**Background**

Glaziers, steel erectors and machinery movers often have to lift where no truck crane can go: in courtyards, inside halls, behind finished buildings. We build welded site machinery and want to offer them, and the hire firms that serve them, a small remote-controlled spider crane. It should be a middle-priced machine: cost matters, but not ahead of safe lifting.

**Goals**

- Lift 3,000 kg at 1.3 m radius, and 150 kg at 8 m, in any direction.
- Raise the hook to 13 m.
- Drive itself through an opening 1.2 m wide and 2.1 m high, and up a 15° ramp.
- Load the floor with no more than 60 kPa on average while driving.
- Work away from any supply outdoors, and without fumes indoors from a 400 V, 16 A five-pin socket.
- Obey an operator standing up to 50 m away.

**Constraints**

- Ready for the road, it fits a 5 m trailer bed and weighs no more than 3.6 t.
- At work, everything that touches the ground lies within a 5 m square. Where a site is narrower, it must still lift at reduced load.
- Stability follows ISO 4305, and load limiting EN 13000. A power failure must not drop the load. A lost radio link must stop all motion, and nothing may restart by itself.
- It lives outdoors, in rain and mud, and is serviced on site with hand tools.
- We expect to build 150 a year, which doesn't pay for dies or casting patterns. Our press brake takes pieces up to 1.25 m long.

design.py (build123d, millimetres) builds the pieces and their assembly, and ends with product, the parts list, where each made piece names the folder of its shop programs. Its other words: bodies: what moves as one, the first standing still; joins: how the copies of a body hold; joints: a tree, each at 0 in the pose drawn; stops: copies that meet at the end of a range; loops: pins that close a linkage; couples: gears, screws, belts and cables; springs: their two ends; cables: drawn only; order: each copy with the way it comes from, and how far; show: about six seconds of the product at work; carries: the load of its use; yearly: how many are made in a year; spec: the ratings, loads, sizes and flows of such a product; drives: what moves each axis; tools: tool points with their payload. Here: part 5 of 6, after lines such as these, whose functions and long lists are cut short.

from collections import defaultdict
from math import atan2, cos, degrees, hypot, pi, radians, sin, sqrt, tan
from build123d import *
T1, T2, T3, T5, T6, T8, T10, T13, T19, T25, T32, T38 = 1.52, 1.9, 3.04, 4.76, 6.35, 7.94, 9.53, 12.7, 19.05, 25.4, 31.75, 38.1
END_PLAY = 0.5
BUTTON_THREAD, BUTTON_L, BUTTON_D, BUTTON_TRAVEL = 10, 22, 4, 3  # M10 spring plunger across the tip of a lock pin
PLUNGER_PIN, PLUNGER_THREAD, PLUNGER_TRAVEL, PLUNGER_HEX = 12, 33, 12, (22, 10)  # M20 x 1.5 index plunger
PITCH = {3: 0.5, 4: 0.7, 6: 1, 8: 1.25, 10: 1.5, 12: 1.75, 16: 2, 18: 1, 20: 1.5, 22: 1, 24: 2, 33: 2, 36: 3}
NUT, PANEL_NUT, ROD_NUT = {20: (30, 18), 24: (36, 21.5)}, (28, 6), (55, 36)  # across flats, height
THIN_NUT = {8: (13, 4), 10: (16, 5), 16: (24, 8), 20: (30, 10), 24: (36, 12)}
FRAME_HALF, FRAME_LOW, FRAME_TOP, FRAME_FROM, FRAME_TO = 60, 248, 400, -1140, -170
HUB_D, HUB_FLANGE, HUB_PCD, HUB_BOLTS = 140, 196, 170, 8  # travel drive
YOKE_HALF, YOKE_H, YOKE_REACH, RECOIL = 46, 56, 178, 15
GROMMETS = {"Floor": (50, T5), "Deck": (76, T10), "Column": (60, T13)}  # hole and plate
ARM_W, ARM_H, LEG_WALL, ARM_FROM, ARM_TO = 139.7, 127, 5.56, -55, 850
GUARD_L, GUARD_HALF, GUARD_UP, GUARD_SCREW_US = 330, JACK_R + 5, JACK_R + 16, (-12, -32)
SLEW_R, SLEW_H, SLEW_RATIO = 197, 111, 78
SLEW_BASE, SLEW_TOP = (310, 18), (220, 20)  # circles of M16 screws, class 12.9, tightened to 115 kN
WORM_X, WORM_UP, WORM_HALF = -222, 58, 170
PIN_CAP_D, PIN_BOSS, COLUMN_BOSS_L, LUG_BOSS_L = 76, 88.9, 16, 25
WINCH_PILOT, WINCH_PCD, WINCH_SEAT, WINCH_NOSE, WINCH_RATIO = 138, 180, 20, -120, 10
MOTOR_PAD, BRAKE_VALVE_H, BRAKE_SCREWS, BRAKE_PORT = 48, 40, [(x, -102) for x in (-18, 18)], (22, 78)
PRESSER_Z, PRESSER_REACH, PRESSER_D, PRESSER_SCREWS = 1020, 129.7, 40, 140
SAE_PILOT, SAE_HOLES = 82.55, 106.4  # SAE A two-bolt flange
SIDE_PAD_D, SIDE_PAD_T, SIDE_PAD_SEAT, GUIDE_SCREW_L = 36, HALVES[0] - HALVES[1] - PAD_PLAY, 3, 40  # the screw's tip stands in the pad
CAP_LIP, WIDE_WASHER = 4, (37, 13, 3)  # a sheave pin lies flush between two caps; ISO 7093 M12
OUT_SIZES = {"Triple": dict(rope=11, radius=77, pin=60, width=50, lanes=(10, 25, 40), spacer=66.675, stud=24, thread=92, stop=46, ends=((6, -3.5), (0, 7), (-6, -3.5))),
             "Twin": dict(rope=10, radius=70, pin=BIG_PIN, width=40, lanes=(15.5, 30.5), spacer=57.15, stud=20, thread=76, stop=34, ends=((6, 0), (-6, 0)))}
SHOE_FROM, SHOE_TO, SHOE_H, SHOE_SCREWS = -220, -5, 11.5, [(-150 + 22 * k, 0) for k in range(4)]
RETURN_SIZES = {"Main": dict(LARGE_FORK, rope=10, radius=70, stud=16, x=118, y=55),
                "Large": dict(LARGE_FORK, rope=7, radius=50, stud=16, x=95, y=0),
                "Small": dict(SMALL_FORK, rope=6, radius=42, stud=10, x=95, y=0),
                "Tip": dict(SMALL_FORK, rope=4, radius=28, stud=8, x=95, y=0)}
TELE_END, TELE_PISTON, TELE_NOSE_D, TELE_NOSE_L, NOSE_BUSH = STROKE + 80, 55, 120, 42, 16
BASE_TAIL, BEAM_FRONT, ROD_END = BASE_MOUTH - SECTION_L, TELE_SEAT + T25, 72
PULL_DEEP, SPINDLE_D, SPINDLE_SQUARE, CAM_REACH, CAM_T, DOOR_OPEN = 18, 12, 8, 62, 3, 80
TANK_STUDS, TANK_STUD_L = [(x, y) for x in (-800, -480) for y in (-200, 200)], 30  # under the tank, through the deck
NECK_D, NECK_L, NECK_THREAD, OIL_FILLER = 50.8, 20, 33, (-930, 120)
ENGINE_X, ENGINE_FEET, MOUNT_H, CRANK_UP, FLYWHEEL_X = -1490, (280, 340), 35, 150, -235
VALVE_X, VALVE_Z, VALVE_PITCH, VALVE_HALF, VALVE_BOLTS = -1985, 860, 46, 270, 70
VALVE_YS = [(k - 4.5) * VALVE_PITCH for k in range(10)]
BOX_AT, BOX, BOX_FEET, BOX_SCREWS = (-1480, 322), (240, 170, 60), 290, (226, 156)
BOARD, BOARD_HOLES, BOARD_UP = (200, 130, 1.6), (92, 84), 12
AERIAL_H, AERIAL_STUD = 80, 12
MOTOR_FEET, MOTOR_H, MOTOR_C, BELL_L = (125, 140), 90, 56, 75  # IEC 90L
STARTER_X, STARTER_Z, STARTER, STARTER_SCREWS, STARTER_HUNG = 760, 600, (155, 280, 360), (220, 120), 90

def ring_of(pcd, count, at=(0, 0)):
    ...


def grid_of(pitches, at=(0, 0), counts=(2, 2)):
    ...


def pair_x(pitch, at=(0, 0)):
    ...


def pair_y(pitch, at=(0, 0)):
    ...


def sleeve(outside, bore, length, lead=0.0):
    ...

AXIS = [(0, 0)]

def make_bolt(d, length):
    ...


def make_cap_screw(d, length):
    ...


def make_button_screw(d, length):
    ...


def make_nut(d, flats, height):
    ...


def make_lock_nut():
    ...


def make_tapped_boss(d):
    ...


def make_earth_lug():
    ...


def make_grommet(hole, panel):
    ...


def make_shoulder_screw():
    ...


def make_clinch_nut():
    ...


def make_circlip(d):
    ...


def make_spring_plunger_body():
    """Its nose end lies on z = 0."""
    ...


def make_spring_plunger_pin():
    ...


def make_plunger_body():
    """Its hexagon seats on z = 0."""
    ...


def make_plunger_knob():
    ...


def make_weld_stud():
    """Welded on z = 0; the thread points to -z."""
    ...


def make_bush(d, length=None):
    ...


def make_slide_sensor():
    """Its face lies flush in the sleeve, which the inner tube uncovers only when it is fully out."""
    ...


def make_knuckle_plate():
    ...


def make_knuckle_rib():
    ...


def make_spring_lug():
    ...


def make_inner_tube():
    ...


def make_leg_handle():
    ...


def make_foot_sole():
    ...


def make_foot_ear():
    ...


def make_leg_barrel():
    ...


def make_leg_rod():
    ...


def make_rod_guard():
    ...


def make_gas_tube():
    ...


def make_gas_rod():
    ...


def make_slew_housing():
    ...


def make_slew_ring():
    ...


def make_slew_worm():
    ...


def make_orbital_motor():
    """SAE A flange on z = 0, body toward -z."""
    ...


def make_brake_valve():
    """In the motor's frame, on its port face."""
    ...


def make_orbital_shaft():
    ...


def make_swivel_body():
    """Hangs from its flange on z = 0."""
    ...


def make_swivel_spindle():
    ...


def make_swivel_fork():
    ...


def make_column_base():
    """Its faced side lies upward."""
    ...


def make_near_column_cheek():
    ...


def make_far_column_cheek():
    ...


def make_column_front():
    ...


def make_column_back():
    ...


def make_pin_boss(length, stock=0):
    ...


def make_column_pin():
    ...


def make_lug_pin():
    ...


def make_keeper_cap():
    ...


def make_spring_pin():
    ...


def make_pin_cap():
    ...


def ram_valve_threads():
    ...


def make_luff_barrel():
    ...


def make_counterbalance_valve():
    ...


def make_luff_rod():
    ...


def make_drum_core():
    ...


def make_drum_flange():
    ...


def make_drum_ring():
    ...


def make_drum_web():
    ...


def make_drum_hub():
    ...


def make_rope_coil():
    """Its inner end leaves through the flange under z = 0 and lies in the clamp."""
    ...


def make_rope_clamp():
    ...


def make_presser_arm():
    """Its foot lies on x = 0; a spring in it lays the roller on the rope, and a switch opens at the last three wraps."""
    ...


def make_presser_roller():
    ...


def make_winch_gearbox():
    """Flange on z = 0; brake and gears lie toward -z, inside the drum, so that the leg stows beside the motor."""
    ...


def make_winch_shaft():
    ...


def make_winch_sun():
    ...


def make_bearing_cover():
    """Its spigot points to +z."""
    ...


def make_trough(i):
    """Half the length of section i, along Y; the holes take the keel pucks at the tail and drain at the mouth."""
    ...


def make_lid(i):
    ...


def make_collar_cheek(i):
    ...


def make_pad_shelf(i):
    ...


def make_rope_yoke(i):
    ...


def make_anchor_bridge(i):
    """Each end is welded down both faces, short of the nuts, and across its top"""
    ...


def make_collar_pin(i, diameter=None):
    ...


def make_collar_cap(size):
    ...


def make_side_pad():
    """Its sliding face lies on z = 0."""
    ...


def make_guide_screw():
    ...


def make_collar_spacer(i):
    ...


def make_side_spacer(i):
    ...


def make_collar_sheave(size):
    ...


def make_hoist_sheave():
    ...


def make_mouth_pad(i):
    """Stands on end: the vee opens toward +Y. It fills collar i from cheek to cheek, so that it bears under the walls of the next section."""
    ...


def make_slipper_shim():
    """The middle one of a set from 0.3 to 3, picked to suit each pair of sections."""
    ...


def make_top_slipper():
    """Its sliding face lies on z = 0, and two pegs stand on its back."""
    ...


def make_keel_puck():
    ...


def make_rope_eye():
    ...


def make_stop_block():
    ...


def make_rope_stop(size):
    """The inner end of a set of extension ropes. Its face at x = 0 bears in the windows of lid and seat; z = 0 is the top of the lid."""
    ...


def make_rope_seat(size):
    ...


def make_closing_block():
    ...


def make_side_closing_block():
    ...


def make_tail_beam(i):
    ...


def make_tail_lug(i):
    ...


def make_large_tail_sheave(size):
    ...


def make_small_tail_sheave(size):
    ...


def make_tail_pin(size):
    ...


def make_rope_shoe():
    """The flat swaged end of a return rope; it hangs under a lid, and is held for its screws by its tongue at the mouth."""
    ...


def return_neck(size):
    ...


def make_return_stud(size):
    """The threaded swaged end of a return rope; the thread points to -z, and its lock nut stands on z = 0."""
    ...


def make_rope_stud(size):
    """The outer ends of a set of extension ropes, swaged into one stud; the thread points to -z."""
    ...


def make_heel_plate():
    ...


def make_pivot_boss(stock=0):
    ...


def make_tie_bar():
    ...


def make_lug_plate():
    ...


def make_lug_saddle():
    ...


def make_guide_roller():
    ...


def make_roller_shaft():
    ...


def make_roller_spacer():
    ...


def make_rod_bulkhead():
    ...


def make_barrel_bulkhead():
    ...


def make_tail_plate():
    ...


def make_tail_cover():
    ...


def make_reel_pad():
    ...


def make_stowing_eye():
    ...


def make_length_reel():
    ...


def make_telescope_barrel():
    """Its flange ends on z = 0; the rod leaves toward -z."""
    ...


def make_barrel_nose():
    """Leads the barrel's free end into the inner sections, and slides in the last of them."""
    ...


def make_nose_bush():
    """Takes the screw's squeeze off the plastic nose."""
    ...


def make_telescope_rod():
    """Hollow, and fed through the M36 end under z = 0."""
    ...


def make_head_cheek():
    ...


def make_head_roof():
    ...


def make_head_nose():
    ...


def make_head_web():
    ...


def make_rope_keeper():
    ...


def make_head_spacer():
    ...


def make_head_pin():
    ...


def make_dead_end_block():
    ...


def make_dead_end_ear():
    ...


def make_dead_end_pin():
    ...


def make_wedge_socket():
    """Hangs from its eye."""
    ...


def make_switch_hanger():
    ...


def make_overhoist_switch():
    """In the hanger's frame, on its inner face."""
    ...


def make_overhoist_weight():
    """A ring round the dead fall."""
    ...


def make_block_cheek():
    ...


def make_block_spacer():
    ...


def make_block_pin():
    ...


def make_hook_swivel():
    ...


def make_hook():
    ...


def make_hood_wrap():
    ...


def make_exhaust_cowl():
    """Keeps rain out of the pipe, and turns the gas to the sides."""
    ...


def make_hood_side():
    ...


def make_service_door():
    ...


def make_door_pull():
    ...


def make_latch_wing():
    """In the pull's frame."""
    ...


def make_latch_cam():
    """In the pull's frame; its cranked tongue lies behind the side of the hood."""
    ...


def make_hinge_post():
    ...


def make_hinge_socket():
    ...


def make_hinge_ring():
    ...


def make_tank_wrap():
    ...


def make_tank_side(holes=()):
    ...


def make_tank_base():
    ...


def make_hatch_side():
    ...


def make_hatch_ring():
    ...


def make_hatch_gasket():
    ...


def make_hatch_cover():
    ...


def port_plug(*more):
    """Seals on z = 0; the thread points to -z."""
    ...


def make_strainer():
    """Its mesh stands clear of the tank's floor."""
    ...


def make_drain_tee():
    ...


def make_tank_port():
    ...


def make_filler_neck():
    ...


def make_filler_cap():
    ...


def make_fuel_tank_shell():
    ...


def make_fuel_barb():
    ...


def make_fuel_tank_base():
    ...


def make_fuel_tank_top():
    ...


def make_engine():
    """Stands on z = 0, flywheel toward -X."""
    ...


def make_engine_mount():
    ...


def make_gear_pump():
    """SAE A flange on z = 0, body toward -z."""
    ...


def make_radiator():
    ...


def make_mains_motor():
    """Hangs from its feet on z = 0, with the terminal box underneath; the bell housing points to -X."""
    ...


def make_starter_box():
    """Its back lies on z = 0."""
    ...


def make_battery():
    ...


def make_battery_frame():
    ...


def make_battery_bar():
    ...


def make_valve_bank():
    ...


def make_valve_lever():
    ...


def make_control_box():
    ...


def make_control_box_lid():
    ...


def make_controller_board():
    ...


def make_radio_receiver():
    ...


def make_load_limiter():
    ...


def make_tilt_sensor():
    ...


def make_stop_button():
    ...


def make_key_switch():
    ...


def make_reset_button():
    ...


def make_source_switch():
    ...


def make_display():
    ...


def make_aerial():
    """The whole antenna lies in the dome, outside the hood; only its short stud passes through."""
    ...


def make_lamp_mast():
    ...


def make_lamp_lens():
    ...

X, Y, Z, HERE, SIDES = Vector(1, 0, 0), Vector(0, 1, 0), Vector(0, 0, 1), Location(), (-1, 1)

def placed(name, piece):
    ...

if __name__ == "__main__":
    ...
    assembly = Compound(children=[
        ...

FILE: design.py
        *placed("Slide sensor", make_slide_sensor()),  # Slide sensor
        *placed("Knuckle plate", make_knuckle_plate()),  # Knuckle plate
        *placed("Knuckle rib", make_knuckle_rib()),  # Knuckle rib
        *placed("Spring lug", make_spring_lug()),  # Spring lug
        *placed("Inner tube", make_inner_tube()),  # Inner tube
        *placed("Leg handle", make_leg_handle()),  # Leg handle
        *placed("Foot sole", make_foot_sole()),  # Foot sole
        *placed("Foot ear", make_foot_ear()),  # Foot ear
        *placed("Rod guard", make_rod_guard()),  # Rod guard
        *placed("Leg cylinder barrel", make_leg_barrel()),  # Leg cylinder barrel
        *placed("Leg cylinder rod", make_leg_rod()),  # Leg cylinder rod
        *placed("Gas spring tube", make_gas_tube()),  # Gas spring tube
        *placed("Gas spring rod", make_gas_rod()),  # Gas spring rod
        *placed("Shoulder screw", make_shoulder_screw()),  # Shoulder screw
        *placed("Spring plunger body", make_spring_plunger_body()),  # Spring plunger body
        *placed("Spring plunger pin", make_spring_plunger_pin()),  # Spring plunger pin
        *placed("Index plunger body", make_plunger_body()),  # Index plunger body
        *placed("Index plunger knob", make_plunger_knob()),  # Index plunger knob
        *placed("Slew housing", make_slew_housing()),  # Slew housing
        *placed("Slew ring", make_slew_ring()),  # Slew ring
        *placed("Slew worm", make_slew_worm()),  # Slew worm
        *placed("Orbital motor", make_orbital_motor()),  # Orbital motor
        *placed("Orbital motor shaft", make_orbital_shaft()),  # Orbital motor shaft
        *placed("Swivel body", make_swivel_body()),  # Swivel body
        *placed("Swivel spindle", make_swivel_spindle()),  # Swivel spindle
        *placed("Swivel fork", make_swivel_fork()),  # Swivel fork
        *placed("Column base", make_column_base()),  # Column base
        *placed("Near column cheek", make_near_column_cheek()),  # Near column cheek
        *placed("Far column cheek", make_far_column_cheek()),  # Far column cheek
        *placed("Column front", make_column_front()),  # Column front
        *placed("Column back", make_column_back()),  # Column back
        *placed("Column boss", make_pin_boss(COLUMN_BOSS_L)),  # Column boss
        *placed("Pin cap", make_pin_cap()),  # Pin cap
        *placed("Foot pin cap", make_pin_cap()),  # Foot pin cap
        *placed("Keeper cap", make_keeper_cap()),  # Keeper cap
        *placed("Column pin", make_column_pin()),  # Column pin
        *placed("Lug pin", make_lug_pin()),  # Lug pin
        *placed("Spring pin", make_spring_pin()),  # Spring pin
        *placed("Drum core", make_drum_core()),  # Drum core
        *placed("Drum flange", make_drum_flange()),  # Drum flange
        *placed("Drum ring", make_drum_ring()),  # Drum ring
        *placed("Drum web", make_drum_web()),  # Drum web
        *placed("Rope clamp", make_rope_clamp()),  # Rope clamp
        *placed("Drum hub", make_drum_hub()),  # Drum hub
        *placed("Rope coil", make_rope_coil()),  # Rope coil
        *placed("Winch gearbox", make_winch_gearbox()),  # Winch gearbox
        *placed("Winch shaft", make_winch_shaft()),  # Winch shaft
        *placed("Winch sun shaft", make_winch_sun()),  # Winch sun shaft
        *placed("Brake valve", make_brake_valve()),  # Brake valve
        *placed("Presser arm", make_presser_arm()),  # Presser arm
        *placed("Presser roller", make_presser_roller()),  # Presser roller
        *placed("Bearing cover", make_bearing_cover()),  # Bearing cover
        *placed("Luff cylinder barrel", make_luff_barrel()),  # Luff cylinder barrel
        *placed("Counterbalance valve", make_counterbalance_valve()),  # Counterbalance valve
        *placed("Luff cylinder rod", make_luff_rod()),  # Luff cylinder rod
        *placed("Trough 1", make_trough(0)),  # Trough 1
        *placed("Lid 1", make_lid(0)),  # Lid 1
        *placed("Collar cheek 1", make_collar_cheek(0)),  # Collar cheek 1
        *placed("Pad shelf 1", make_pad_shelf(0)),  # Pad shelf 1
        *placed("Rope yoke 1", make_rope_yoke(0)),  # Rope yoke 1
        *placed("Anchor bridge 1", make_anchor_bridge(0)),  # Anchor bridge 1
        *placed("Trough 2", make_trough(1)),  # Trough 2
        *placed("Lid 2", make_lid(1)),  # Lid 2
        *placed("Collar cheek 2", make_collar_cheek(1)),  # Collar cheek 2
        *placed("Pad shelf 2", make_pad_shelf(1)),  # Pad shelf 2
        *placed("Rope yoke 2", make_rope_yoke(1)),  # Rope yoke 2
        *placed("Anchor bridge 2", make_anchor_bridge(1)),  # Anchor bridge 2
        *placed("Collar pin 2", make_collar_pin(1)),  # Collar pin 2
        *placed("Collar spacer 2", make_collar_spacer(1)),  # Collar spacer 2
        *placed("Trough 3", make_trough(2)),  # Trough 3
        *placed("Lid 3", make_lid(2)),  # Lid 3
        *placed("Collar cheek 3", make_collar_cheek(2)),  # Collar cheek 3
        *placed("Pad shelf 3", make_pad_shelf(2)),  # Pad shelf 3
        *placed("Rope yoke 3", make_rope_yoke(2)),  # Rope yoke 3
        *placed("Anchor bridge 3", make_anchor_bridge(2)),  # Anchor bridge 3
        *placed("Collar pin 3", make_collar_pin(2)),  # Collar pin 3
        *placed("Collar spacer 3", make_collar_spacer(2)),  # Collar spacer 3
        *placed("Side spacer 3", make_side_spacer(2)),  # Side spacer 3
        *placed("Tail beam 3", make_tail_beam(2)),  # Tail beam 3
        *placed("Trough 4", make_trough(3)),  # Trough 4
        *placed("Lid 4", make_lid(3)),  # Lid 4
        *placed("Collar cheek 4", make_collar_cheek(3)),  # Collar cheek 4
        *placed("Pad shelf 4", make_pad_shelf(3)),  # Pad shelf 4
        *placed("Rope yoke 4", make_rope_yoke(3)),  # Rope yoke 4
        *placed("Anchor bridge 4", make_anchor_bridge(3)),  # Anchor bridge 4
        *placed("Collar pin 4", make_collar_pin(3)),  # Collar pin 4
        *placed("Collar spacer 4", make_collar_spacer(3)),  # Collar spacer 4
        *placed("Tail beam 4", make_tail_beam(3)),  # Tail beam 4
        *placed("Trough 5", make_trough(4)),  # Trough 5
        *placed("Lid 5", make_lid(4)),  # Lid 5
        *placed("Collar cheek 5", make_collar_cheek(4)),  # Collar cheek 5
        *placed("Pad shelf 5", make_pad_shelf(4)),  # Pad shelf 5
        *placed("Rope yoke 5", make_rope_yoke(4)),  # Rope yoke 5
        *placed("Anchor bridge 5", make_anchor_bridge(4)),  # Anchor bridge 5
        *placed("Collar pin 5", make_collar_pin(4)),  # Collar pin 5
        *placed("Collar spacer 5", make_collar_spacer(4)),  # Collar spacer 5
        *placed("Side spacer 5", make_side_spacer(4)),  # Side spacer 5
        *placed("Tail beam 5", make_tail_beam(4)),  # Tail beam 5
        *placed("Trough 6", make_trough(5)),  # Trough 6
        *placed("Lid 6", make_lid(5)),  # Lid 6
        *placed("Collar cheek 6", make_collar_cheek(5)),  # Collar cheek 6
        *placed("Pad shelf 6", make_pad_shelf(5)),  # Pad shelf 6
        *placed("Rope yoke 6", make_rope_yoke(5)),  # Rope yoke 6
        *placed("Collar pin 6", make_collar_pin(5)),  # Collar pin 6
        *placed("Collar spacer 6", make_collar_spacer(5)),  # Collar spacer 6
        *placed("Tail beam 6", make_tail_beam(5)),  # Tail beam 6
        *placed("Trough 7", make_trough(6)),  # Trough 7
        *placed("Lid 7", make_lid(6)),  # Lid 7
        *placed("Tail beam 7", make_tail_beam(6)),  # Tail beam 7
        *placed("Heel plate", make_heel_plate()),  # Heel plate
        *placed("Lug plate", make_lug_plate()),  # Lug plate
        *placed("Lug boss", make_pin_boss(LUG_BOSS_L)),  # Lug boss
        *placed("Lug saddle", make_lug_saddle()),  # Lug saddle
        *placed("Rod bulkhead", make_rod_bulkhead()),  # Rod bulkhead
        *placed("Barrel bulkhead", make_barrel_bulkhead()),  # Barrel bulkhead
        *placed("Pivot boss", make_pivot_boss()),  # Pivot boss
        *placed("Tie bar", make_tie_bar()),  # Tie bar
        *placed("Tail plate", make_tail_plate()),  # Tail plate
        *placed("Tail cover", make_tail_cover()),  # Tail cover
        *placed("Reel pad", make_reel_pad()),  # Reel pad

        *placed("Stowing eye", make_stowing_eye()),  # Stowing eye
        *placed("Stop block", make_stop_block()),  # Stop block
        *placed("Closing block", make_closing_block()),  # Closing block
        *placed("Side closing block", make_side_closing_block()),  # Side closing block
        *placed("Triple rope seat", make_rope_seat(OUT_SIZES["Triple"])),  # Triple rope seat
        *placed("Twin rope seat", make_rope_seat(OUT_SIZES["Twin"])),  # Twin rope seat
        *placed("Guide boss", make_tapped_boss(20)),  # Guide boss
        *placed("Base guide boss", make_tapped_boss(20)),  # Base guide boss
        *placed("Triple pin cap", make_collar_cap(OUT_SIZES["Triple"])),  # Triple pin cap
        *placed("Twin pin cap", make_collar_cap(OUT_SIZES["Twin"])),  # Twin pin cap
        *placed("Main tail lug", make_tail_lug(1)),  # Main tail lug
        *placed("Main return stud", make_return_stud(RETURN_SIZES["Main"])),  # Main return stud
        *placed("Large tail lug", make_tail_lug(2)),  # Large tail lug
        *placed("Large tail pin", make_tail_pin(RETURN_SIZES["Large"])),  # Large tail pin
        *placed("Large return stud", make_return_stud(RETURN_SIZES["Large"])),  # Large return stud
        *placed("Small tail lug", make_tail_lug(3)),  # Small tail lug
        *placed("Tip tail lug", make_tail_lug(4)),  # Tip tail lug
        *placed("Tip return stud", make_return_stud(RETURN_SIZES["Tip"])),  # Tip return stud
        *placed("Small tail pin", make_tail_pin(RETURN_SIZES["Small"])),  # Small tail pin
        *placed("Small return stud", make_return_stud(RETURN_SIZES["Small"])),  # Small return stud
        *placed("Small tail sheave", make_small_tail_sheave(RETURN_SIZES["Small"])),  # Small tail sheave
        *placed("Tip tail sheave", make_small_tail_sheave(RETURN_SIZES["Tip"])),  # Tip tail sheave
        *placed("Large tail sheave", make_large_tail_sheave(RETURN_SIZES["Large"])),  # Large tail sheave
        *placed("Main tail sheave", make_large_tail_sheave(RETURN_SIZES["Main"])),  # Main tail sheave
        *placed("Collar sheave", make_collar_sheave(OUT_SIZES["Twin"])),  # Collar sheave
        *placed("Triple sheave", make_collar_sheave(OUT_SIZES["Triple"])),  # Triple sheave
        *placed("Hoist sheave", make_hoist_sheave()),  # Hoist sheave
        *placed("Mouth pad 1", make_mouth_pad(0)),  # Mouth pad 1
        *placed("Mouth pad 2", make_mouth_pad(1)),  # Mouth pad 2
        *placed("Mouth pad 3", make_mouth_pad(2)),  # Mouth pad 3
        *placed("Mouth pad 4", make_mouth_pad(3)),  # Mouth pad 4
        *placed("Mouth pad 5", make_mouth_pad(4)),  # Mouth pad 5
        *placed("Mouth pad 6", make_mouth_pad(5)),  # Mouth pad 6
        *placed("Top slipper", make_top_slipper()),  # Top slipper
        *placed("Side pad", make_side_pad()),  # Side pad
        *placed("Slipper shim", make_slipper_shim()),  # Slipper shim
        *placed("Keel puck", make_keel_puck()),  # Keel puck
        *placed("Rope eye", make_rope_eye()),  # Rope eye
        *placed("Guide roller", make_guide_roller()),  # Guide roller
        *placed("Roller spacer", make_roller_spacer()),  # Roller spacer
        *placed("Roller shaft", make_roller_shaft()),  # Roller shaft
        *placed("Head cheek", make_head_cheek()),  # Head cheek
        *placed("Head web", make_head_web()),  # Head web
        *placed("Rope keeper", make_rope_keeper()),  # Rope keeper
        *placed("Head nose", make_head_nose()),  # Head nose
        *placed("Head roof", make_head_roof()),  # Head roof
        *placed("Head spacer", make_head_spacer()),  # Head spacer
        *placed("Head pin", make_head_pin()),  # Head pin
        *placed("Dead end block", make_dead_end_block()),  # Dead end block
        *placed("Dead end ear", make_dead_end_ear()),  # Dead end ear
        *placed("Dead end pin", make_dead_end_pin()),  # Dead end pin
        *placed("Telescope barrel", make_telescope_barrel()),  # Telescope barrel
        *placed("Telescope rod", make_telescope_rod()),  # Telescope rod
        *placed("Barrel nose", make_barrel_nose()),  # Barrel nose
        *placed("Nose bush", make_nose_bush()),  # Nose bush
        *placed("Rod nut", make_nut(36, *ROD_NUT)),  # Rod nut
        *placed("Guide screw", make_guide_screw()),  # Guide screw
        *placed("Thin nut M8", make_nut(8, *THIN_NUT[8])),  # Thin nut M8
        *placed("Thin nut M10", make_nut(10, *THIN_NUT[10])),  # Thin nut M10
        *placed("Thin nut M16", make_nut(16, *THIN_NUT[16])),  # Thin nut M16
        *placed("Thin nut M20", make_nut(20, *THIN_NUT[20])),  # Thin nut M20
        *placed("Nut M20", make_nut(20, *NUT[20])),  # Nut M20
        *placed("Thin nut M24", make_nut(24, *THIN_NUT[24])),  # Thin nut M24
        *placed("Nut M24", make_nut(24, *NUT[24])),  # Nut M24
        *placed("Rope shoe", make_rope_shoe()),  # Rope shoe
        *placed("Twin rope stud", make_rope_stud(OUT_SIZES["Twin"])),  # Twin rope stud
        *placed("Triple rope stud", make_rope_stud(OUT_SIZES["Triple"])),  # Triple rope stud
        *placed("Triple rope stop", make_rope_stop(OUT_SIZES["Triple"])),  # Triple rope stop
        *placed("Twin rope stop", make_rope_stop(OUT_SIZES["Twin"])),  # Twin rope stop
        *placed("Length reel", make_length_reel()),  # Length reel
        *placed("Wedge socket", make_wedge_socket()),  # Wedge socket
        *placed("Switch hanger", make_switch_hanger()),  # Switch hanger
        *placed("Over-hoist switch", make_overhoist_switch()),  # Over-hoist switch
        *placed("Over-hoist weight", make_overhoist_weight()),  # Over-hoist weight
        *placed("Block cheek", make_block_cheek()),  # Block cheek
        *placed("Block spacer", make_block_spacer()),  # Block spacer
        *placed("Block pin", make_block_pin()),  # Block pin
        *placed("Hook swivel", make_hook_swivel()),  # Hook swivel
        *placed("Hook", make_hook()),  # Hook
        *placed("Hood wrap", make_hood_wrap()),  # Hood wrap
        *placed("Hood side", make_hood_side()),  # Hood side
        *placed("Exhaust cowl", make_exhaust_cowl()),  # Exhaust cowl
        *placed("Service door", make_service_door()),  # Service door
        *placed("Door pull", make_door_pull()),  # Door pull
        *placed("Latch wing", make_latch_wing()),  # Latch wing
        *placed("Latch cam", make_latch_cam()),  # Latch cam
        *placed("Hinge post", make_hinge_post()),  # Hinge post
        *placed("Hinge socket", make_hinge_socket()),  # Hinge socket
        *placed("Hinge ring", make_hinge_ring()),  # Hinge ring
        *placed("Clinch nut", make_clinch_nut()),  # Clinch nut
        *placed("Oil tank wrap", make_tank_wrap()),  # Oil tank wrap
        *placed("Oil tank side", make_tank_side()),  # Oil tank side
        *placed("Oil tank hatch side", make_hatch_side()),  # Oil tank hatch side
        *placed("Hatch ring", make_hatch_ring()),  # Hatch ring
        *placed("Hatch gasket", make_hatch_gasket()),  # Hatch gasket
        *placed("Hatch cover", make_hatch_cover()),  # Hatch cover
        *placed("Oil tank base", make_tank_base()),  # Oil tank base
        *placed("Weld stud", make_weld_stud()),  # Weld stud
        *placed("Tank port", make_tank_port()),  # Tank port
        *placed("Suction strainer", make_strainer()),  # Suction strainer
        *placed("Return diffuser", make_strainer()),  # Return diffuser
        *placed("Drain tee", make_drain_tee()),  # Drain tee
        *placed("Drain plug", port_plug()),  # Drain plug
        *placed("Filler neck", make_filler_neck()),  # Filler neck
        *placed("Filler cap", make_filler_cap()),  # Filler cap
        *placed("Fuel tank shell", make_fuel_tank_shell()),  # Fuel tank shell
        *placed("Fuel tank base", make_fuel_tank_base()),  # Fuel tank base
        *placed("Fuel tank top", make_fuel_tank_top()),  # Fuel tank top
        *placed("Fuel barb", make_fuel_barb()),  # Fuel barb
        *placed("Engine", make_engine()),  # Engine
        *placed("Engine mount", make_engine_mount()),  # Engine mount
        *placed("Radiator", make_radiator()),  # Radiator
        *placed("Engine pump", make_gear_pump()),  # Engine pump
        *placed("Mains pump", make_gear_pump()),  # Mains pump
        *placed("Mains motor", make_mains_motor()),  # Mains motor
        *placed("Starter box", make_starter_box()),  # Starter box
        *placed("Valve bank", make_valve_bank()),  # Valve bank
        *placed("Valve lever", make_valve_lever()),  # Valve lever
        *placed("Battery", make_battery()),  # Battery
        *placed("Battery frame", make_battery_frame()),  # Battery frame
        *placed("Battery bar", make_battery_bar()),  # Battery bar
        *placed("Control box", make_control_box()),  # Control box
        *placed("Control box lid", make_control_box_lid()),  # Control box lid
        *placed("Controller board", make_controller_board()),  # Controller board
        *placed("Radio receiver", make_radio_receiver()),  # Radio receiver
        *placed("Tilt sensor", make_tilt_sensor()),  # Tilt sensor
        *placed("Load limiter", make_load_limiter()),  # Load limiter
        *placed("Display", make_display()),  # Display
        *placed("Stop button", make_stop_button()),  # Stop button
        *placed("Key switch", make_key_switch()),  # Key switch
        *placed("Reset button", make_reset_button()),  # Reset button
        *placed("Source switch", make_source_switch()),  # Source switch
        *placed("Aerial", make_aerial()),  # Aerial
        *placed("Panel nut", make_nut(22, *PANEL_NUT)),  # Panel nut
        *placed("Lamp mast", make_lamp_mast()),  # Lamp mast
        *placed("Green lens", make_lamp_lens()),  # Green lens
        *placed("Amber lens", make_lamp_lens()),  # Amber lens
        *placed("Red lens", make_lamp_lens()),  # Red lens
        *placed("Circlip 16", make_circlip(16)),  # Circlip 16
        *placed("Circlip 25", make_circlip(25)),  # Circlip 25
        *placed("Circlip 30", make_circlip(30)),  # Circlip 30
        *placed("Circlip 35", make_circlip(35)),  # Circlip 35
        *placed("Circlip 60", make_circlip(60)),  # Circlip 60
        *placed("Bush 30", make_bush(30)),  # Bush 30
        *placed("Bush 35", make_bush(35)),  # Bush 35
        *placed("Bush 50", make_bush(50)),  # Bush 50
        *placed("Bush 60", make_bush(60)),  # Bush 60
        *placed("Bush 60x50", make_bush(60, OUT_SIZES["Triple"]["width"])),  # Bush 60x50
        *placed("Lock nut M10", make_lock_nut()),  # Lock nut M10
        *placed("Washer M10", sleeve(20, 10.5, 2)),  # Washer M10
        *placed("Wide washer M4", sleeve(12, 4.3, 1)),  # Wide washer M4
        *placed("Wide washer M12", sleeve(*WIDE_WASHER)),  # Wide washer M12
        *placed("Earth lug", make_earth_lug()),  # Earth lug
        *placed("Floor grommet", make_grommet(*GROMMETS["Floor"])),  # Floor grommet
        *placed("Deck grommet", make_grommet(*GROMMETS["Deck"])),  # Deck grommet
        *placed("Column grommet", make_grommet(*GROMMETS["Column"])),  # Column grommet
        *placed("Tapped boss M6", make_tapped_boss(6)),  # Tapped boss M6
        *placed("Tapped boss M8", make_tapped_boss(8)),  # Tapped boss M8
        *placed("Tapped boss M10", make_tapped_boss(10)),  # Tapped boss M10
        *placed("Cap screw M12x30", make_cap_screw(12, 30)),  # Cap screw M12x30
        *placed("Bolt M12x25", make_bolt(12, 25)),  # Bolt M12x25
        *placed("Cap screw M12x35", make_cap_screw(12, 35)),  # Cap screw M12x35
        *placed("Cap screw M12x25", make_cap_screw(12, 25)),  # Cap screw M12x25
        *placed("Bolt M8x16", make_bolt(8, 16)),  # Bolt M8x16
        *placed("Bolt M10x20", make_bolt(10, 20)),  # Bolt M10x20
        *placed("Cap screw M10x30", make_cap_screw(10, 30)),  # Cap screw M10x30
        *placed("Bolt M8x20", make_bolt(8, 20)),  # Bolt M8x20
        *placed("Bolt M8x200", make_bolt(8, 200)),  # Bolt M8x200
        *placed("Button screw M6x16", make_button_screw(6, 16)),  # Button screw M6x16
        *placed("Button screw M3x8", make_button_screw(3, 8)),  # Button screw M3x8
        *placed("Cap screw M4x16", make_cap_screw(4, 16)),  # Cap screw M4x16
        *placed("Button screw M6x10", make_button_screw(6, 10)),  # Button screw M6x10
        *placed("Cap screw M16x60", make_cap_screw(16, 60)),  # Cap screw M16x60
        *placed("Cap screw M16x55", make_cap_screw(16, 55)),  # Cap screw M16x55
        *placed("Bolt M8x22", make_bolt(8, 22)),  # Bolt M8x22
        *placed("Cap screw M8x25", make_cap_screw(8, 25)),  # Cap screw M8x25
        *placed("Cap screw M8x50", make_cap_screw(8, 50)),  # Cap screw M8x50
        *placed("Button screw M10x16", make_button_screw(10, 16)),  # Button screw M10x16
        *placed("Button screw M10x20", make_button_screw(10, 20)),  # Button screw M10x20
        *placed("Button screw M4x8", make_button_screw(4, 8)),  # Button screw M4x8
        *placed("Bolt M8x12", make_bolt(8, 12)),  # Bolt M8x12
        *placed("Bolt M10x25", make_bolt(10, 25)),  # Bolt M10x25
        *placed("Bolt M8x30", make_bolt(8, 30)),  # Bolt M8x30
        *placed("Bolt M10x60", make_bolt(10, 60)),  # Bolt M10x60
        *placed("Bolt M10x140", make_bolt(10, 140)),  # Bolt M10x140
    ])

S355, SHEET, C45, ACETAL = "structural steel S355", "steel DC01", "steel C45", "acetal (POM)"
PIN_STEEL = "alloy steel 42CrMo4"  # the bar is bought quenched and tempered
BOOM_STEEL = S355
MILD, BRONZE, NBR, WEAR_PLATE, SPRING_STEEL = "mild steel S235", "phosphor bronze", "rubber NBR", "wear steel 450 HB", "spring steel"
TEAL, BLACK, SLATE, ZINC, WHITE = "#32a3aa paint", "#12181e paint", "#182838 paint", "zinc steel", "white plastic"
OCHRE = "#9a7434 paint"


def made(folder, material, finish):
    return {"folder": folder, "material": material, "finish": finish}


def standard(name, **more):
    return {"bought": name, **more}


def bought(name, grams, finish, material="steel", threads=(), **more):
    return {"bought": name, "material": material, "finish": finish, "grams": grams, **({"threads": list(threads)} if threads else {}), **more}


def thread(d, start, end, male=False):
    return {"male": male, "d": d, "pitch": PITCH[d], "from": list(start), "to": list(end)}


def tapped(d, centres, z0, z1):
    return [thread(d, (x, y, z0), (x, y, z1)) for x, y in centres]


def stud(d, z0, z1):
    return [thread(d, (0, 0, z0), (0, 0, z1), True)]


def axle_threads(half):
    return [thread(12, (0, 0, s * half), (0, 0, s * (half - 22))) for s in SIDES]


def pump_threads(x, z):
    return [thread(10, (x, y, z), (x + 22, y, z)) for _, y in pair_y(SAE_HOLES)]


TRAVEL_DRIVE = "hydraulic travel motor, two-speed, 11.4 cm3, with 37:1 planetary hub and spring brake"
TRACK_ROLLER = "track roller 130 for a 230 x 72 rubber track, oil-filled, on bronze bushes with metal face seals"
TRACK_IDLER = "idler 320 for a 230 x 72 rubber track, oil-filled, on bronze bushes with metal face seals"
WINCH_BEARING = "sealed spherical roller bearing 22205, 25 x 52 x 18"
ROPE_PRESSER = "sprung rope pressure roller for a 200 mm drum, with last-wraps switch 12 V"
LEG_CYLINDER = "hydraulic cylinder 100/55 x 422, cross tubes for 35 mm pins, 250 bar, with lock valve and pressure switch"
LUFF_CYLINDER = "hydraulic cylinder 125/70 x 705, bushed cross tubes for 50 mm pins, 250 bar, with a valve pad"
TELESCOPE_CYLINDER = "hydraulic cylinder 100/63 x 1700, front flange, fed through the rod, 250 bar working, 400 bar holding, with holding valves"
TWIN_ROPES = "two compacted 10 mm wire ropes, grade 2160, 95 kN each"
TRIPLE_ROPES = "three compacted 11 mm wire ropes, grade 2160, 115 kN each"
GAS_SPRING = "gas spring with eyes 10/22, stroke 400, length 888, 800 N"
SPRING_PLUNGER = "spring plunger M10 x 22, pin, socket, steel, 20 to 35 N"
INDEX_PLUNGER = "index plunger M20x1.5, pin 12, travel 12, with rest position"
DOOR_HINGE = "weld-on bullet hinge 12 x 60, 30 kg a pair"
DOOR_LATCH = "quarter-turn latch with detents, in a snap-in recessed pull 58 x 58"
SLEW_DRIVE = "heavy enclosed slewing drive, 12 inch ring of crossed 20 mm rollers, 95 kN m tilting, with worm reducer 78:1"
ORBITAL_MOTOR = "hydraulic orbital motor 50 cm3, 115 N m at 160 bar, SAE A flange, with counterbalance valve"
SWIVEL = "six-way hydraulic swivel, 350 bar, with twelve-way slip ring and absolute slew angle sensor"
WINCH_DRIVE = "planetary winch gearbox 10:1 with spring-applied disc brake"
HOOK = "forged swivel hook 3.2 t with thrust bearing and latch"
TOWER_LAMP = "LED tower lamp 12 V 3 W, three colours, with 100 dB sounder, flange foot"


product = {
    "name": "Radio-controlled spider crane, 3 t",
    "yearly": 150,
    "pieces": {
        "Deck": made("deck", S355, BLACK),
        "Rail": made("rail", S355, BLACK),
        "Rail flange": made("rail_flange", S355, BLACK),
        "Deck strap": made("deck_strap", S355, BLACK),
        "Beam web": made("beam_web", S355, BLACK),
        "Beam rib": made("beam_rib", S355, BLACK),
        "Beam plate": made("beam_plate", S355, BLACK),
        "Slew seat": made("slew_seat", S355, BLACK),
        "Slew pad": made("slew_pad", S355, BLACK),
        "Chassis rib": made("chassis_rib", S355, BLACK),
        "Swing boss": made("swing_boss", S355, BLACK),
        "Front lug doubler": made("front_lug_doubler", S355, BLACK),
        "Rear lug doubler": made("rear_lug_doubler", S355, BLACK),
        "Boss doubler": made("boss_doubler", S355, BLACK),
        "Drive gusset": made("drive_gusset", S355, BLACK),
        "Axle tube": made("axle_tube", S355, BLACK),
        "Floor": made("floor", S355, BLACK),
        "Side skirt": made("side_skirt", S355, BLACK),
        "Front skirt": made("front_skirt", S355, BLACK),
        "Valve post": made("valve_post", S355, BLACK),
        "Starter stay": made("starter_stay", S355, BLACK),
        "Starter hanger": made("starter_hanger", S355, BLACK),
        "Inner track plate": made("inner_track_plate", S355, BLACK),
        "Outer track plate": made("outer_track_plate", S355, SLATE),
        "Track roof": made("track_roof", S355, BLACK),
        "Belt skid": made("belt_skid", S355, BLACK),
        "Spring bulkhead": made("spring_bulkhead", S355, BLACK),
        "Drive guard": made("drive_guard", S355, SLATE),
        "Sprocket": made("sprocket", WEAR_PLATE, BLACK),
        "Idler": bought(TRACK_IDLER, 13000, BLACK),
        "Track roller": bought(TRACK_ROLLER, 6200, BLACK),
        "Roller axle": bought(TRACK_ROLLER, 700, "steel", threads=axle_threads(FRAME_HALF)),
        "Idler axle": bought(TRACK_IDLER, 700, "steel", threads=axle_threads(YOKE_HALF)),
        "Yoke arm": made("yoke_arm", S355, BLACK),
        "Yoke back": made("yoke_back", S355, BLACK),
        "Yoke rail": made("yoke_rail", S355, BLACK),
        "Recoil spring": made("recoil_spring", SPRING_STEEL, BLACK),
        "Tensioner": bought("grease track tensioner 35 x 80 with spring seat and stop sleeve", 4900, BLACK, threads=stud(12, 0, -12)),
        "Track belt": bought("rubber track belt 230 x 72 x 53, steel cord and forged cores", 72000, "black rubber", "rubber NR"),
        "Travel motor": bought(TRAVEL_DRIVE, 16000, BLACK, threads=tapped(12, ring_of(HUB_PCD, HUB_BOLTS), 0, 20)),
        "Travel hub": bought(TRAVEL_DRIVE, 9000, BLACK, threads=tapped(12, ring_of(HUB_PCD, HUB_BOLTS), FRAME_HALF - T19 / 2, FRAME_HALF - T19 / 2 - 18)),
        "Bearing inner ring": bought(WINCH_BEARING, 70, "steel"),
        "Bearing outer ring": bought(WINCH_BEARING, 110, "steel"),
        "Bracket cheek": made("bracket_cheek", S355, TEAL),
        "Plunger cheek": made("plunger_cheek", S355, TEAL),
        "Bracket jaw": made("bracket_jaw", S355, TEAL),
        "Bracket web": made("bracket_web", S355, TEAL),
        "Swing pin": made("swing_pin", PIN_STEEL, ZINC),
        "Index pin": made("index_pin", PIN_STEEL, ZINC),
        "Index switch": bought("inductive proximity sensor 12 V on an M12 foot", 140, ZINC, threads=stud(12, 0, -12)),
        "Hip pin": made("hip_pin", PIN_STEEL, ZINC),
        "Knee pin": made("knee_pin", PIN_STEEL, ZINC),
        "Pin keeper": made("pin_keeper", S355, TEAL),
        "Foot pin": made("foot_pin", PIN_STEEL, ZINC),
        "Knee lock pin": made("knee_lock_pin", PIN_STEEL, ZINC),
        "Slide lock pin": made("slide_lock_pin", PIN_STEEL, ZINC),
        "Arm tube": made("arm_tube", S355, TEAL),
        "Knee cheek": made("knee_cheek", S355, TEAL),
        "Knee cap": made("knee_cap", S355, TEAL),
        "Knee stop": made("knee_stop", S355, TEAL),
        "Fold stop": made("fold_stop", S355, TEAL),
        "Hip boss": made("hip_boss", S355, TEAL),
        "Knee boss": made("knee_boss", S355, TEAL),
        "Sleeve tube": made("sleeve_tube", S355, TEAL),
        "Sleeve band": made("sleeve_band", S355, TEAL),
        "Slide stop pad": made("slide_stop_pad", S355, TEAL),
        "Slide sensor": bought("inductive proximity sensor 12 V, M18 x 1, flush", 70, ZINC, threads=stud(18, 0, END_PLAY - T13 - LEG_WALL)),
        "Knuckle plate": made("knuckle_plate", S355, TEAL),
        "Knuckle rib": made("knuckle_rib", S355, TEAL),
        "Spring lug": made("spring_lug", S355, TEAL),
        "Inner tube": made("inner_tube", S355, SLATE),
        "Leg handle": made("leg_handle", S355, BLACK),
        "Foot sole": made("foot_sole", S355, BLACK),
        "Foot ear": made("foot_ear", S355, BLACK),
        "Rod guard": made("rod_guard", SHEET, TEAL),
        "Leg cylinder barrel": bought(LEG_CYLINDER, 19000, BLACK),
        "Leg cylinder rod": bought(LEG_CYLINDER, 16000, "chrome", threads=tapped(6, [(u, 0) for u in GUARD_SCREW_US], GUARD_UP, GUARD_UP - 14)),
        "Gas spring tube": bought(GAS_SPRING, 520, BLACK),
        "Gas spring rod": bought(GAS_SPRING, 350, "chrome"),
        "Shoulder screw": bought("shoulder screw ISO 7379 10 x 32, M8", 34, ZINC, threads=stud(8, -32, -44)),
        "Spring plunger body": bought(SPRING_PLUNGER, 8.4, "blackened steel", "mild steel", stud(BUTTON_THREAD, -BUTTON_L, 0)),
        "Spring plunger pin": bought(SPRING_PLUNGER, 0.8, "steel", "hardened steel"),
        "Index plunger body": bought(INDEX_PLUNGER, 66, ZINC, threads=stud(20, 0, -PLUNGER_THREAD)),
        "Index plunger knob": bought(INDEX_PLUNGER, 66, "black plastic"),
        "Slew housing": bought(SLEW_DRIVE, 33000, BLACK, threads=tapped(16, ring_of(*SLEW_BASE), 0, 32) + [
            thread(12, (x, -WORM_HALF, WORM_UP), (x, 18 - WORM_HALF, WORM_UP)) for x, _ in pair_x(SAE_HOLES, (WORM_X, 0))]),
        "Slew ring": bought(SLEW_DRIVE, 26000, BLACK, threads=tapped(16, ring_of(*SLEW_TOP), SLEW_H, SLEW_H - 26)),
        "Slew worm": bought(SLEW_DRIVE, 6000, "steel"),
        "Orbital motor": bought(ORBITAL_MOTOR, 6300, "#1746a8 paint", "cast iron", [thread(8, (x, MOTOR_PAD, z), (x, MOTOR_PAD - 14, z)) for x, z in BRAKE_SCREWS]),
        "Orbital motor shaft": bought(ORBITAL_MOTOR, 500, "steel"),
        "Swivel body": bought(SWIVEL, 7000, BLACK),
        "Swivel spindle": bought(SWIVEL, 10000, "steel"),
        "Swivel fork": made("swivel_fork", S355, ZINC),
        "Column base": made("column_base", S355, TEAL),
        "Near column cheek": made("near_column_cheek", S355, TEAL),
        "Far column cheek": made("far_column_cheek", S355, TEAL),
        "Column front": made("column_front", S355, TEAL),
        "Column back": made("column_back", S355, TEAL),
        "Column boss": made("column_boss", S355, TEAL),
        "Pin cap": made("pin_cap", S355, OCHRE),
        "Foot pin cap": made("pin_cap", S355, TEAL),
        "Keeper cap": made("keeper_cap", S355, OCHRE),
        "Column pin": made("column_pin", PIN_STEEL, ZINC),
        "Lug pin": made("lug_pin", PIN_STEEL, ZINC),
        "Spring pin": bought("spring pin ISO 8752 8 x 16", 4, "blackened steel", "spring steel"),
        "Drum core": made("drum_core", S355, BLACK),
        "Drum flange": made("drum_flange", S355, BLACK),
        "Drum ring": made("drum_ring", S355, BLACK),
        "Drum web": made("drum_web", S355, BLACK),
        "Rope clamp": made("rope_clamp", S355, ZINC),
        "Drum hub": made("drum_hub", S355, BLACK),
        "Rope coil": bought("rotation-resistant wire rope 8 mm x 80 m, wound on the drum", 21000, "steel"),
        "Winch gearbox": bought(WINCH_DRIVE, 15000, BLACK, "cast iron", threads=tapped(12, pair_x(SAE_HOLES), WINCH_SEAT, 0)),
        "Winch shaft": bought(WINCH_DRIVE, 3900, "steel"),
        "Winch sun shaft": bought(WINCH_DRIVE, 700, "steel"),
        "Brake valve": bought("brake release shuttle valve, flanged on an orbital motor, 250 bar", 780, ZINC),
        "Presser arm": bought(ROPE_PRESSER, 1000, ZINC, threads=[thread(8, (0, y, 0), (-13, y, 0)) for _, y in pair_y(PRESSER_SCREWS)]),
        "Presser roller": bought(ROPE_PRESSER, 230, "black plastic", "PA6"),
        "Bearing cover": made("bearing_cover", S355, "#e0a514 paint"),
        "Luff cylinder barrel": bought(LUFF_CYLINDER, 35000, BLACK, threads=[thread(8, *ends) for ends in ram_valve_threads()]),
        "Counterbalance valve": bought("flange-mounted counterbalance valve with O-rings and a 12 V pressure sensor", 2800, "#d8cdb0 paint"),
        "Luff cylinder rod": bought(LUFF_CYLINDER, 35000, "chrome"),
        "Trough 1": made("trough_1", BOOM_STEEL, TEAL),
        "Lid 1": made("lid_1", BOOM_STEEL, TEAL),
        "Collar cheek 1": made("collar_cheek_1", S355, TEAL),
        "Pad shelf 1": made("pad_shelf_1", S355, TEAL),
        "Rope yoke 1": made("rope_yoke_1", S355, TEAL),
        "Anchor bridge 1": made("anchor_bridge_1", S355, TEAL),
        "Trough 2": made("trough_2", BOOM_STEEL, SLATE),
        "Lid 2": made("lid_2", BOOM_STEEL, SLATE),
        "Collar cheek 2": made("collar_cheek_2", S355, SLATE),
        "Pad shelf 2": made("pad_shelf_2", S355, SLATE),
        "Rope yoke 2": made("rope_yoke_2", S355, SLATE),
        "Anchor bridge 2": made("anchor_bridge_2", S355, SLATE),
        "Collar pin 2": made("collar_pin_2", PIN_STEEL, ZINC),
        "Collar spacer 2": made("collar_spacer_2", S355, ZINC),
        "Trough 3": made("trough_3", BOOM_STEEL, SLATE),
        "Lid 3": made("lid_3", BOOM_STEEL, SLATE),
        "Collar cheek 3": made("collar_cheek_3", S355, SLATE),
        "Pad shelf 3": made("pad_shelf_3", S355, SLATE),
        "Rope yoke 3": made("rope_yoke_3", S355, SLATE),
        "Anchor bridge 3": made("anchor_bridge_3", S355, SLATE),
        "Collar pin 3": made("collar_pin_3", PIN_STEEL, ZINC),
        "Collar spacer 3": made("collar_spacer_3", S355, ZINC),
        "Side spacer 3": made("side_spacer_3", S355, ZINC),
        "Tail beam 3": made("tail_beam_3", S355, SLATE),
        "Trough 4": made("trough_4", BOOM_STEEL, SLATE),
        "Lid 4": made("lid_4", BOOM_STEEL, SLATE),
        "Collar cheek 4": made("collar_cheek_4", S355, SLATE),
        "Pad shelf 4": made("pad_shelf_4", S355, SLATE),
        "Rope yoke 4": made("rope_yoke_4", S355, SLATE),
        "Anchor bridge 4": made("anchor_bridge_4", S355, SLATE),
        "Collar pin 4": made("collar_pin_4", PIN_STEEL, ZINC),
        "Collar spacer 4": made("collar_spacer_4", S355, ZINC),
        "Tail beam 4": made("tail_beam_4", S355, SLATE),
        "Trough 5": made("trough_5", BOOM_STEEL, SLATE),
        "Lid 5": made("lid_5", BOOM_STEEL, SLATE),
        "Collar cheek 5": made("collar_cheek_5", S355, SLATE),
        "Pad shelf 5": made("pad_shelf_5", S355, SLATE),
        "Rope yoke 5": made("rope_yoke_5", S355, SLATE),
        "Anchor bridge 5": made("anchor_bridge_5", S355, SLATE),
        "Collar pin 5": made("collar_pin_5", PIN_STEEL, ZINC),
        "Collar spacer 5": made("collar_spacer_5", S355, ZINC),
        "Side spacer 5": made("side_spacer_5", S355, ZINC),
        "Tail beam 5": made("tail_beam_5", S355, SLATE),
        "Trough 6": made("trough_6", BOOM_STEEL, SLATE),
        "Lid 6": made("lid_6", BOOM_STEEL, SLATE),
        "Collar cheek 6": made("collar_cheek_6", S355, SLATE),
        "Pad shelf 6": made("pad_shelf_6", S355, SLATE),
        "Rope yoke 6": made("rope_yoke_6", S355, SLATE),
        "Collar pin 6": made("collar_pin_6", PIN_STEEL, ZINC),
        "Collar spacer 6": made("collar_spacer_6", S355, ZINC),
        "Tail beam 6": made("tail_beam_6", S355, SLATE),
        "Trough 7": made("trough_7", BOOM_STEEL, SLATE),
        "Lid 7": made("lid_7", BOOM_STEEL, SLATE),
        "Tail beam 7": made("tail_beam_7", S355, SLATE),
        "Heel plate": made("heel_plate", S355, TEAL),
        "Lug plate": made("lug_plate", S355, TEAL),
        "Lug boss": made("lug_boss", S355, TEAL),
        "Lug saddle": made("lug_saddle", S355, TEAL),
        "Rod bulkhead": made("rod_bulkhead", S355, TEAL),
        "Barrel bulkhead": made("barrel_bulkhead", S355, SLATE),
        "Pivot boss": made("pivot_boss", S355, TEAL),
        "Tie bar": made("tie_bar", S355, TEAL),
        "Tail plate": made("tail_plate", MILD, TEAL),
        "Tail cover": made("tail_cover", SHEET, TEAL),
        "Reel pad": made("reel_pad", S355, TEAL),
        "Stowing eye": made("stowing_eye", S355, TEAL),
        "Stop block": made("stop_block", S355, SLATE),
        "Closing block": made("closing_block", S355, SLATE),
        "Side closing block": made("side_closing_block", S355, SLATE),
        "Triple rope seat": made("triple_rope_seat", S355, SLATE),
        "Twin rope seat": made("twin_rope_seat", S355, SLATE),
        "Guide boss": made("guide_boss", S355, SLATE),
        "Base guide boss": made("guide_boss", S355, TEAL),
        "Triple pin cap": made("triple_pin_cap", S355, SLATE),
        "Twin pin cap": made("twin_pin_cap", S355, SLATE),
        "Main tail lug": made("main_tail_lug", S355, SLATE),
        "Main return stud": bought("swaged threaded terminal M16 on compacted 10 mm wire rope", 180, ZINC, threads=stud(16, return_neck(RETURN_SIZES["Main"]), -T19)),
        "Large tail lug": made("large_tail_lug", S355, SLATE),
        "Large tail pin": made("large_tail_pin", PIN_STEEL, ZINC),
        "Large return stud": bought("swaged threaded terminal M16 on compacted 7 mm wire rope", 180, ZINC, threads=stud(16, return_neck(RETURN_SIZES["Large"]), -T19)),
        "Small tail lug": made("small_tail_lug", S355, SLATE),
        "Tip tail lug": made("tip_tail_lug", S355, SLATE),
        "Tip return stud": bought("swaged threaded terminal M8 on compacted 4 mm wire rope", 65, ZINC, threads=stud(8, return_neck(RETURN_SIZES["Tip"]), -T19)),
        "Small tail pin": made("small_tail_pin", PIN_STEEL, ZINC),
        "Small return stud": bought("swaged threaded terminal M10 on compacted 6 mm wire rope", 90, ZINC, threads=stud(10, return_neck(RETURN_SIZES["Small"]), -T19)),
        "Small tail sheave": made("small_tail_sheave", BRONZE, "bronze"),
        "Tip tail sheave": made("tip_tail_sheave", BRONZE, "bronze"),
        "Large tail sheave": made("large_tail_sheave", C45, BLACK),
        "Main tail sheave": made("main_tail_sheave", C45, BLACK),
        "Collar sheave": made("collar_sheave", C45, ZINC),
        "Triple sheave": made("triple_sheave", C45, ZINC),
        "Hoist sheave": made("hoist_sheave", C45, BLACK),
        "Mouth pad 1": made("mouth_pad_1", ACETAL, "black plastic"),
        "Mouth pad 2": made("mouth_pad_2", ACETAL, "black plastic"),
        "Mouth pad 3": made("mouth_pad_3", ACETAL, "black plastic"),
        "Mouth pad 4": made("mouth_pad_4", ACETAL, "black plastic"),
        "Mouth pad 5": made("mouth_pad_5", ACETAL, "black plastic"),
        "Mouth pad 6": made("mouth_pad_6", ACETAL, "black plastic"),
        "Top slipper": made("top_slipper", ACETAL, WHITE),
        "Side pad": made("side_pad", ACETAL, WHITE),
        "Slipper shim": made("slipper_shim", SHEET, ZINC),
        "Keel puck": made("keel_puck", ACETAL, WHITE),
        "Rope eye": made("rope_eye", BRONZE, "bronze"),
        "Guide roller": made("guide_roller", ACETAL, "black plastic"),
        "Roller spacer": made("roller_spacer", S355, ZINC),
        "Roller shaft": made("roller_shaft", PIN_STEEL, ZINC),
        "Head cheek": made("head_cheek", S355, SLATE),
        "Head web": made("head_web", S355, SLATE),
        "Rope keeper": made("rope_keeper", S355, SLATE),
        "Head nose": made("head_nose", S355, SLATE),
        "Head roof": made("head_roof", S355, SLATE),
        "Head spacer": made("head_spacer", S355, ZINC),
        "Head pin": made("head_pin", PIN_STEEL, ZINC),
        "Dead end block": made("dead_end_block", S355, SLATE),
        "Dead end ear": made("dead_end_ear", S355, SLATE),
        "Dead end pin": made("dead_end_pin", PIN_STEEL, ZINC),
        "Telescope barrel": bought(TELESCOPE_CYLINDER, 42000, BLACK, threads=tapped(10, AXIS, TELE_END, TELE_END - 18)),
        "Telescope rod": bought(TELESCOPE_CYLINDER, 30000, "chrome", threads=stud(36, 0, -ROD_END)),
        "Barrel nose": made("barrel_nose", ACETAL, WHITE),
        "Nose bush": made("nose_bush", C45, ZINC),
        "Rod nut": bought("all-metal lock nut ISO 10513 M36 x 3", 430, ZINC, threads=tapped(36, AXIS, 0, ROD_NUT[1])),
        "Guide screw": bought("flat-point set screw M20 x 1.5 x 40, class 45H", 82, ZINC, threads=stud(20, GUIDE_SCREW_L, 0)),
        "Thin nut M8": standard("ISO4035 M8"),
        "Thin nut M10": standard("ISO4035 M10"),
        "Thin nut M16": standard("ISO4035 M16"),
        "Thin nut M20": standard("ISO4035 M20x1.5"),
        "Nut M20": standard("ISO4032 M20x1.5"),
        "Thin nut M24": bought("thin hexagon nut ISO 8675 M24 x 2", 60, ZINC, threads=tapped(24, AXIS, 0, THIN_NUT[24][1])),
        "Nut M24": bought("hexagon nut ISO 8673 M24 x 2, class 10", 110, ZINC, threads=tapped(24, AXIS, 0, NUT[24][1])),
        "Rope shoe": bought("swaged flat rope terminal, tapped M10", 280, ZINC, threads=tapped(10, SHOE_SCREWS, 0, -SHOE_H)),
        "Twin rope stud": bought("swaged threaded terminal M20 x 1.5, class 10.9, on " + TWIN_ROPES, 400, ZINC, threads=stud(20, 0, -OUT_SIZES["Twin"]["thread"])),
        "Triple rope stud": bought("swaged threaded terminal M24 x 2, class 10.9, on " + TRIPLE_ROPES, 680, ZINC, threads=stud(24, 0, -OUT_SIZES["Triple"]["thread"])),
        "Triple rope stop": bought("swaged end stop on " + TRIPLE_ROPES, 530, ZINC),
        "Twin rope stop": bought("swaged end stop on " + TWIN_ROPES, 390, ZINC),
        "Length reel": bought("boom length and angle sensor, 16 m spring cable reel, 12 V", 4500, BLACK, "aluminium"),
        "Wedge socket": bought("wedge socket EN 13411-6 for 8 mm rope", 1000, "#7fb6c9 paint"),
        "Switch hanger": made("switch_hanger", S355, ZINC),
        "Over-hoist switch": bought("over-hoist pull switch 12 V, shut while its weight hangs", 350, BLACK, "aluminium"),
        "Over-hoist weight": bought("over-hoist ring weight with chain", 950, "#a3202e paint"),
        "Block cheek": made("block_cheek", S355, TEAL),
        "Block spacer": made("block_spacer", S355, ZINC),
        "Block pin": made("block_pin", PIN_STEEL, ZINC),
        "Hook swivel": bought(HOOK, 900, ZINC),
        "Hook": bought(HOOK, 1700, ZINC),
        "Hood wrap": made("hood_wrap", SHEET, TEAL),
        "Hood side": made("hood_side", SHEET, TEAL),
        "Exhaust cowl": made("exhaust_cowl", SHEET, TEAL),
        "Service door": made("service_door", SHEET, TEAL),
        "Door pull": bought(DOOR_LATCH, 25, "black plastic", "PA6"),
        "Latch wing": bought(DOOR_LATCH, 25, BLACK, "zinc alloy", tapped(4, AXIS, -PULL_DEEP - 0.2 - CAM_T, 10.8 - PULL_DEEP - CAM_T)),
        "Latch cam": bought("offset cam 62 for a quarter-turn latch, 8 mm square", 30, ZINC),
        "Hinge post": bought(DOOR_HINGE, 32, TEAL, MILD),
        "Hinge socket": bought(DOOR_HINGE, 19, TEAL, MILD),
        "Hinge ring": bought(DOOR_HINGE, 0.6, "brass", "brass"),
        "Clinch nut": standard("CLINCH M6"),
        "Oil tank wrap": made("oil_tank_wrap", MILD, BLACK),
        "Oil tank side": made("oil_tank_side", MILD, BLACK),
        "Oil tank hatch side": made("oil_tank_hatch_side", MILD, BLACK),
        "Hatch ring": made("hatch_ring", MILD, BLACK),
        "Hatch gasket": made("hatch_gasket", NBR, "black rubber"),
        "Hatch cover": made("hatch_cover", MILD, BLACK),
        "Oil tank base": made("oil_tank_base", MILD, BLACK),
        "Weld stud": bought("weld stud M10 x 30, ISO 13918 PS, steel 4.8", 16, "steel", "mild steel", stud(10, -2, -TANK_STUD_L)),
        "Tank port": made("tank_port", MILD, BLACK),
        "Suction strainer": bought("screw-in suction strainer M33 x 2 with hose tail and NBR seal", 320, ZINC, threads=stud(NECK_THREAD, 0, -18)),

        "Return diffuser": bought("screw-in return diffuser M33 x 2 with hose tail and NBR seal", 320, ZINC, threads=stud(NECK_THREAD, 0, -18)),
        "Drain tee": bought("tank fitting M33 x 2 with two hose tails and NBR seal", 220, ZINC, threads=stud(NECK_THREAD, 0, -18)),
        "Drain plug": bought("magnetic drain plug M33 x 2 with NBR seal", 250, ZINC, threads=stud(NECK_THREAD, 0, -18)),
        "Filler neck": made("filler_neck", MILD, BLACK),
        "Filler cap": bought("filler cap M33 x 2 with breather, dipstick and NBR gasket", 50, "black plastic", "PA6", stud(NECK_THREAD, 0, -16)),
        "Fuel tank shell": made("fuel_tank_shell", S355, BLACK),
        "Fuel tank base": made("fuel_tank_base", MILD, BLACK),
        "Fuel tank top": made("fuel_tank_top", MILD, BLACK),
        "Fuel barb": bought("hose barb 8 mm, M8, with NBR face seal", 14, "brass", "brass", stud(8, 0, -8)),
        "Engine": bought("three-cylinder diesel engine 14.7 kW with 12 V starter, start and glow relays, alternator and silencer", 92000, "#4a5560 paint", "cast iron",
                         pump_threads(FLYWHEEL_X, CRANK_UP)),
        "Engine mount": bought("rubber mount 50 x 35, M10 stud and tapped plate", 150, "black rubber", "rubber NR", stud(10, 0, -15) + tapped(10, AXIS, MOUNT_H, MOUNT_H - 12)),
        "Radiator": bought("radiator 430 x 420, filled", 11000, BLACK, "aluminium"),
        "Engine pump": bought("hydraulic gear pump 11 cm3, group 2, SAE A flange, 250 bar", 3600, "aluminium", "aluminium"),
        "Mains pump": bought("hydraulic gear pump 3.2 cm3, group 2, SAE A flange, 250 bar", 3600, "aluminium", "aluminium"),
        "Mains motor": bought("power-pack motor IEC 90L B34, 4 kW S3, 2850 rpm, 400 V, with terminal box, SAE A bell housing and coupling", 23000, BLACK, "aluminium",
                              pump_threads(-MOTOR_FEET[0] / 2 - MOTOR_C - BELL_L, -MOTOR_H)),
        "Starter box": bought("enclosed motor starter 400 V 4 kW: CEE 16 A inlet, isolator, 30 mA RCD, fuses, 12 V contactor, overload relay, 12 V 10 A battery charger", 10000, "#b9ab98 paint",
                              threads=tapped(8, grid_of(STARTER_SCREWS, (0, STARTER_HUNG)), 0, 14)),
        "Valve bank": bought("proportional valve bank, ten spools, 12 V coils, with 250 bar main relief, 200 bar port reliefs on the motor spools, unloading and check valves and return filter", 38000, BLACK, "cast iron",
                             [thread(8, (-75, y, 0), (-60, y, 0)) for y in VALVE_YS[4:]]
                             + [thread(10, (x, s * VALVE_HALF, 0), (x, s * (VALVE_HALF - 20), 0)) for x, _ in pair_x(VALVE_BOLTS) for s in SIDES]),
        "Valve lever": bought("valve hand lever M8 with grip", 90, "black plastic", threads=stud(8, 0, -12)),
        "Battery": bought("lead-acid starter battery 12 V 60 Ah, L2, with 15 A post fuse", 15000, "black plastic", "PP"),
        "Battery frame": made("battery_frame", S355, BLACK),
        "Battery bar": made("battery_bar", S355, ZINC),
        "Control box": bought("die-cast enclosure base 240 x 170 x 60, IP66, with seven glands", 1000, "grey paint", "aluminium",
                              tapped(4, grid_of(BOX_SCREWS), BOX[2], BOX[2] - 14) + tapped(3, grid_of(BOARD_HOLES, counts=(3, 2)), BOARD_UP, 4)),
        "Control box lid": bought("die-cast enclosure lid 240 x 170 with gasket", 440, "grey paint", "aluminium"),
        "Controller board": made("controller_board", "FR4", "green plastic"),
        "Radio receiver": bought("crane radio receiver 433 MHz, 100 m, 12 V, RS-232, with two stop relays that open on stop or loss of the link", 700, "#e0a514 plastic", "PA6"),
        "Tilt sensor": bought("two-axis tilt sensor 12 V with loom junction", 120, "black plastic", "PA6"),
        "Load limiter": bought("rated capacity limiter to EN 13000, two channels, PL d, 12 V 5 W, with two cut-out relays, IP67", 900, "aluminium", "aluminium"),
        "Display": bought("load moment display 4.3 inch, 12 V, M22 mount", 400, "black plastic", "PA6", stud(22, 0, -45)),
        "Stop button": bought("emergency stop button 22 mm, two NC contacts 10 A", 70, "red plastic", "PA6", stud(22, 0, -45)),
        "Key switch": bought("key start switch 22 mm, 12 V 30 A", 90, "chrome", "PA6", stud(22, 0, -45)),
        "Reset button": bought("push button 22 mm, one NO contact, 12 V", 50, "#1746a8 plastic", "PA6", stud(22, 0, -45)),
        "Source switch": bought("selector switch 22 mm, diesel or mains, 12 V", 60, "black plastic", "PA6", stud(22, 0, -45)),
        "Aerial": bought("outside dome aerial 433 MHz, M22 mount", 110, "black plastic", "PA6", stud(22, 0, -AERIAL_STUD)),
        "Panel nut": bought("panel nut M22 x 1", 12, ZINC, threads=tapped(22, AXIS, 0, PANEL_NUT[1])),
        "Lamp mast": bought(TOWER_LAMP, 250, "aluminium", "aluminium"),
        "Green lens": bought(TOWER_LAMP, 45, "#58c96b plastic", "PC"),
        "Amber lens": bought(TOWER_LAMP, 45, "#f5933a plastic", "PC"),
        "Red lens": bought(TOWER_LAMP, 45, "#f0453a plastic", "PC"),
        "Circlip 16": bought("shaft circlip DIN 471 16 x 1", 1, "blackened steel", "spring steel", flexible=True),
        "Circlip 25": bought("shaft circlip DIN 471 25 x 1.2", 2, "blackened steel", "spring steel", flexible=True),
        "Circlip 30": bought("shaft circlip DIN 471 30 x 1.5", 3, "blackened steel", "spring steel", flexible=True),
        "Circlip 35": bought("shaft circlip DIN 471 35 x 1.5", 4, "blackened steel", "spring steel", flexible=True),
        "Circlip 60": bought("shaft circlip DIN 471 60 x 2", 13, "blackened steel", "spring steel", flexible=True),
        "Bush 30": bought("wrapped composite bush 30 x 34 x 30", 45, "bronze", "bronze"),
        "Bush 35": bought("wrapped composite bush 35 x 39 x 30", 52, "bronze", "bronze"),
        "Bush 50": bought("wrapped composite bush 50 x 55 x 40", 125, "bronze", "bronze"),
        "Bush 60": bought("wrapped composite bush 60 x 65 x 60", 225, "bronze", "bronze"),
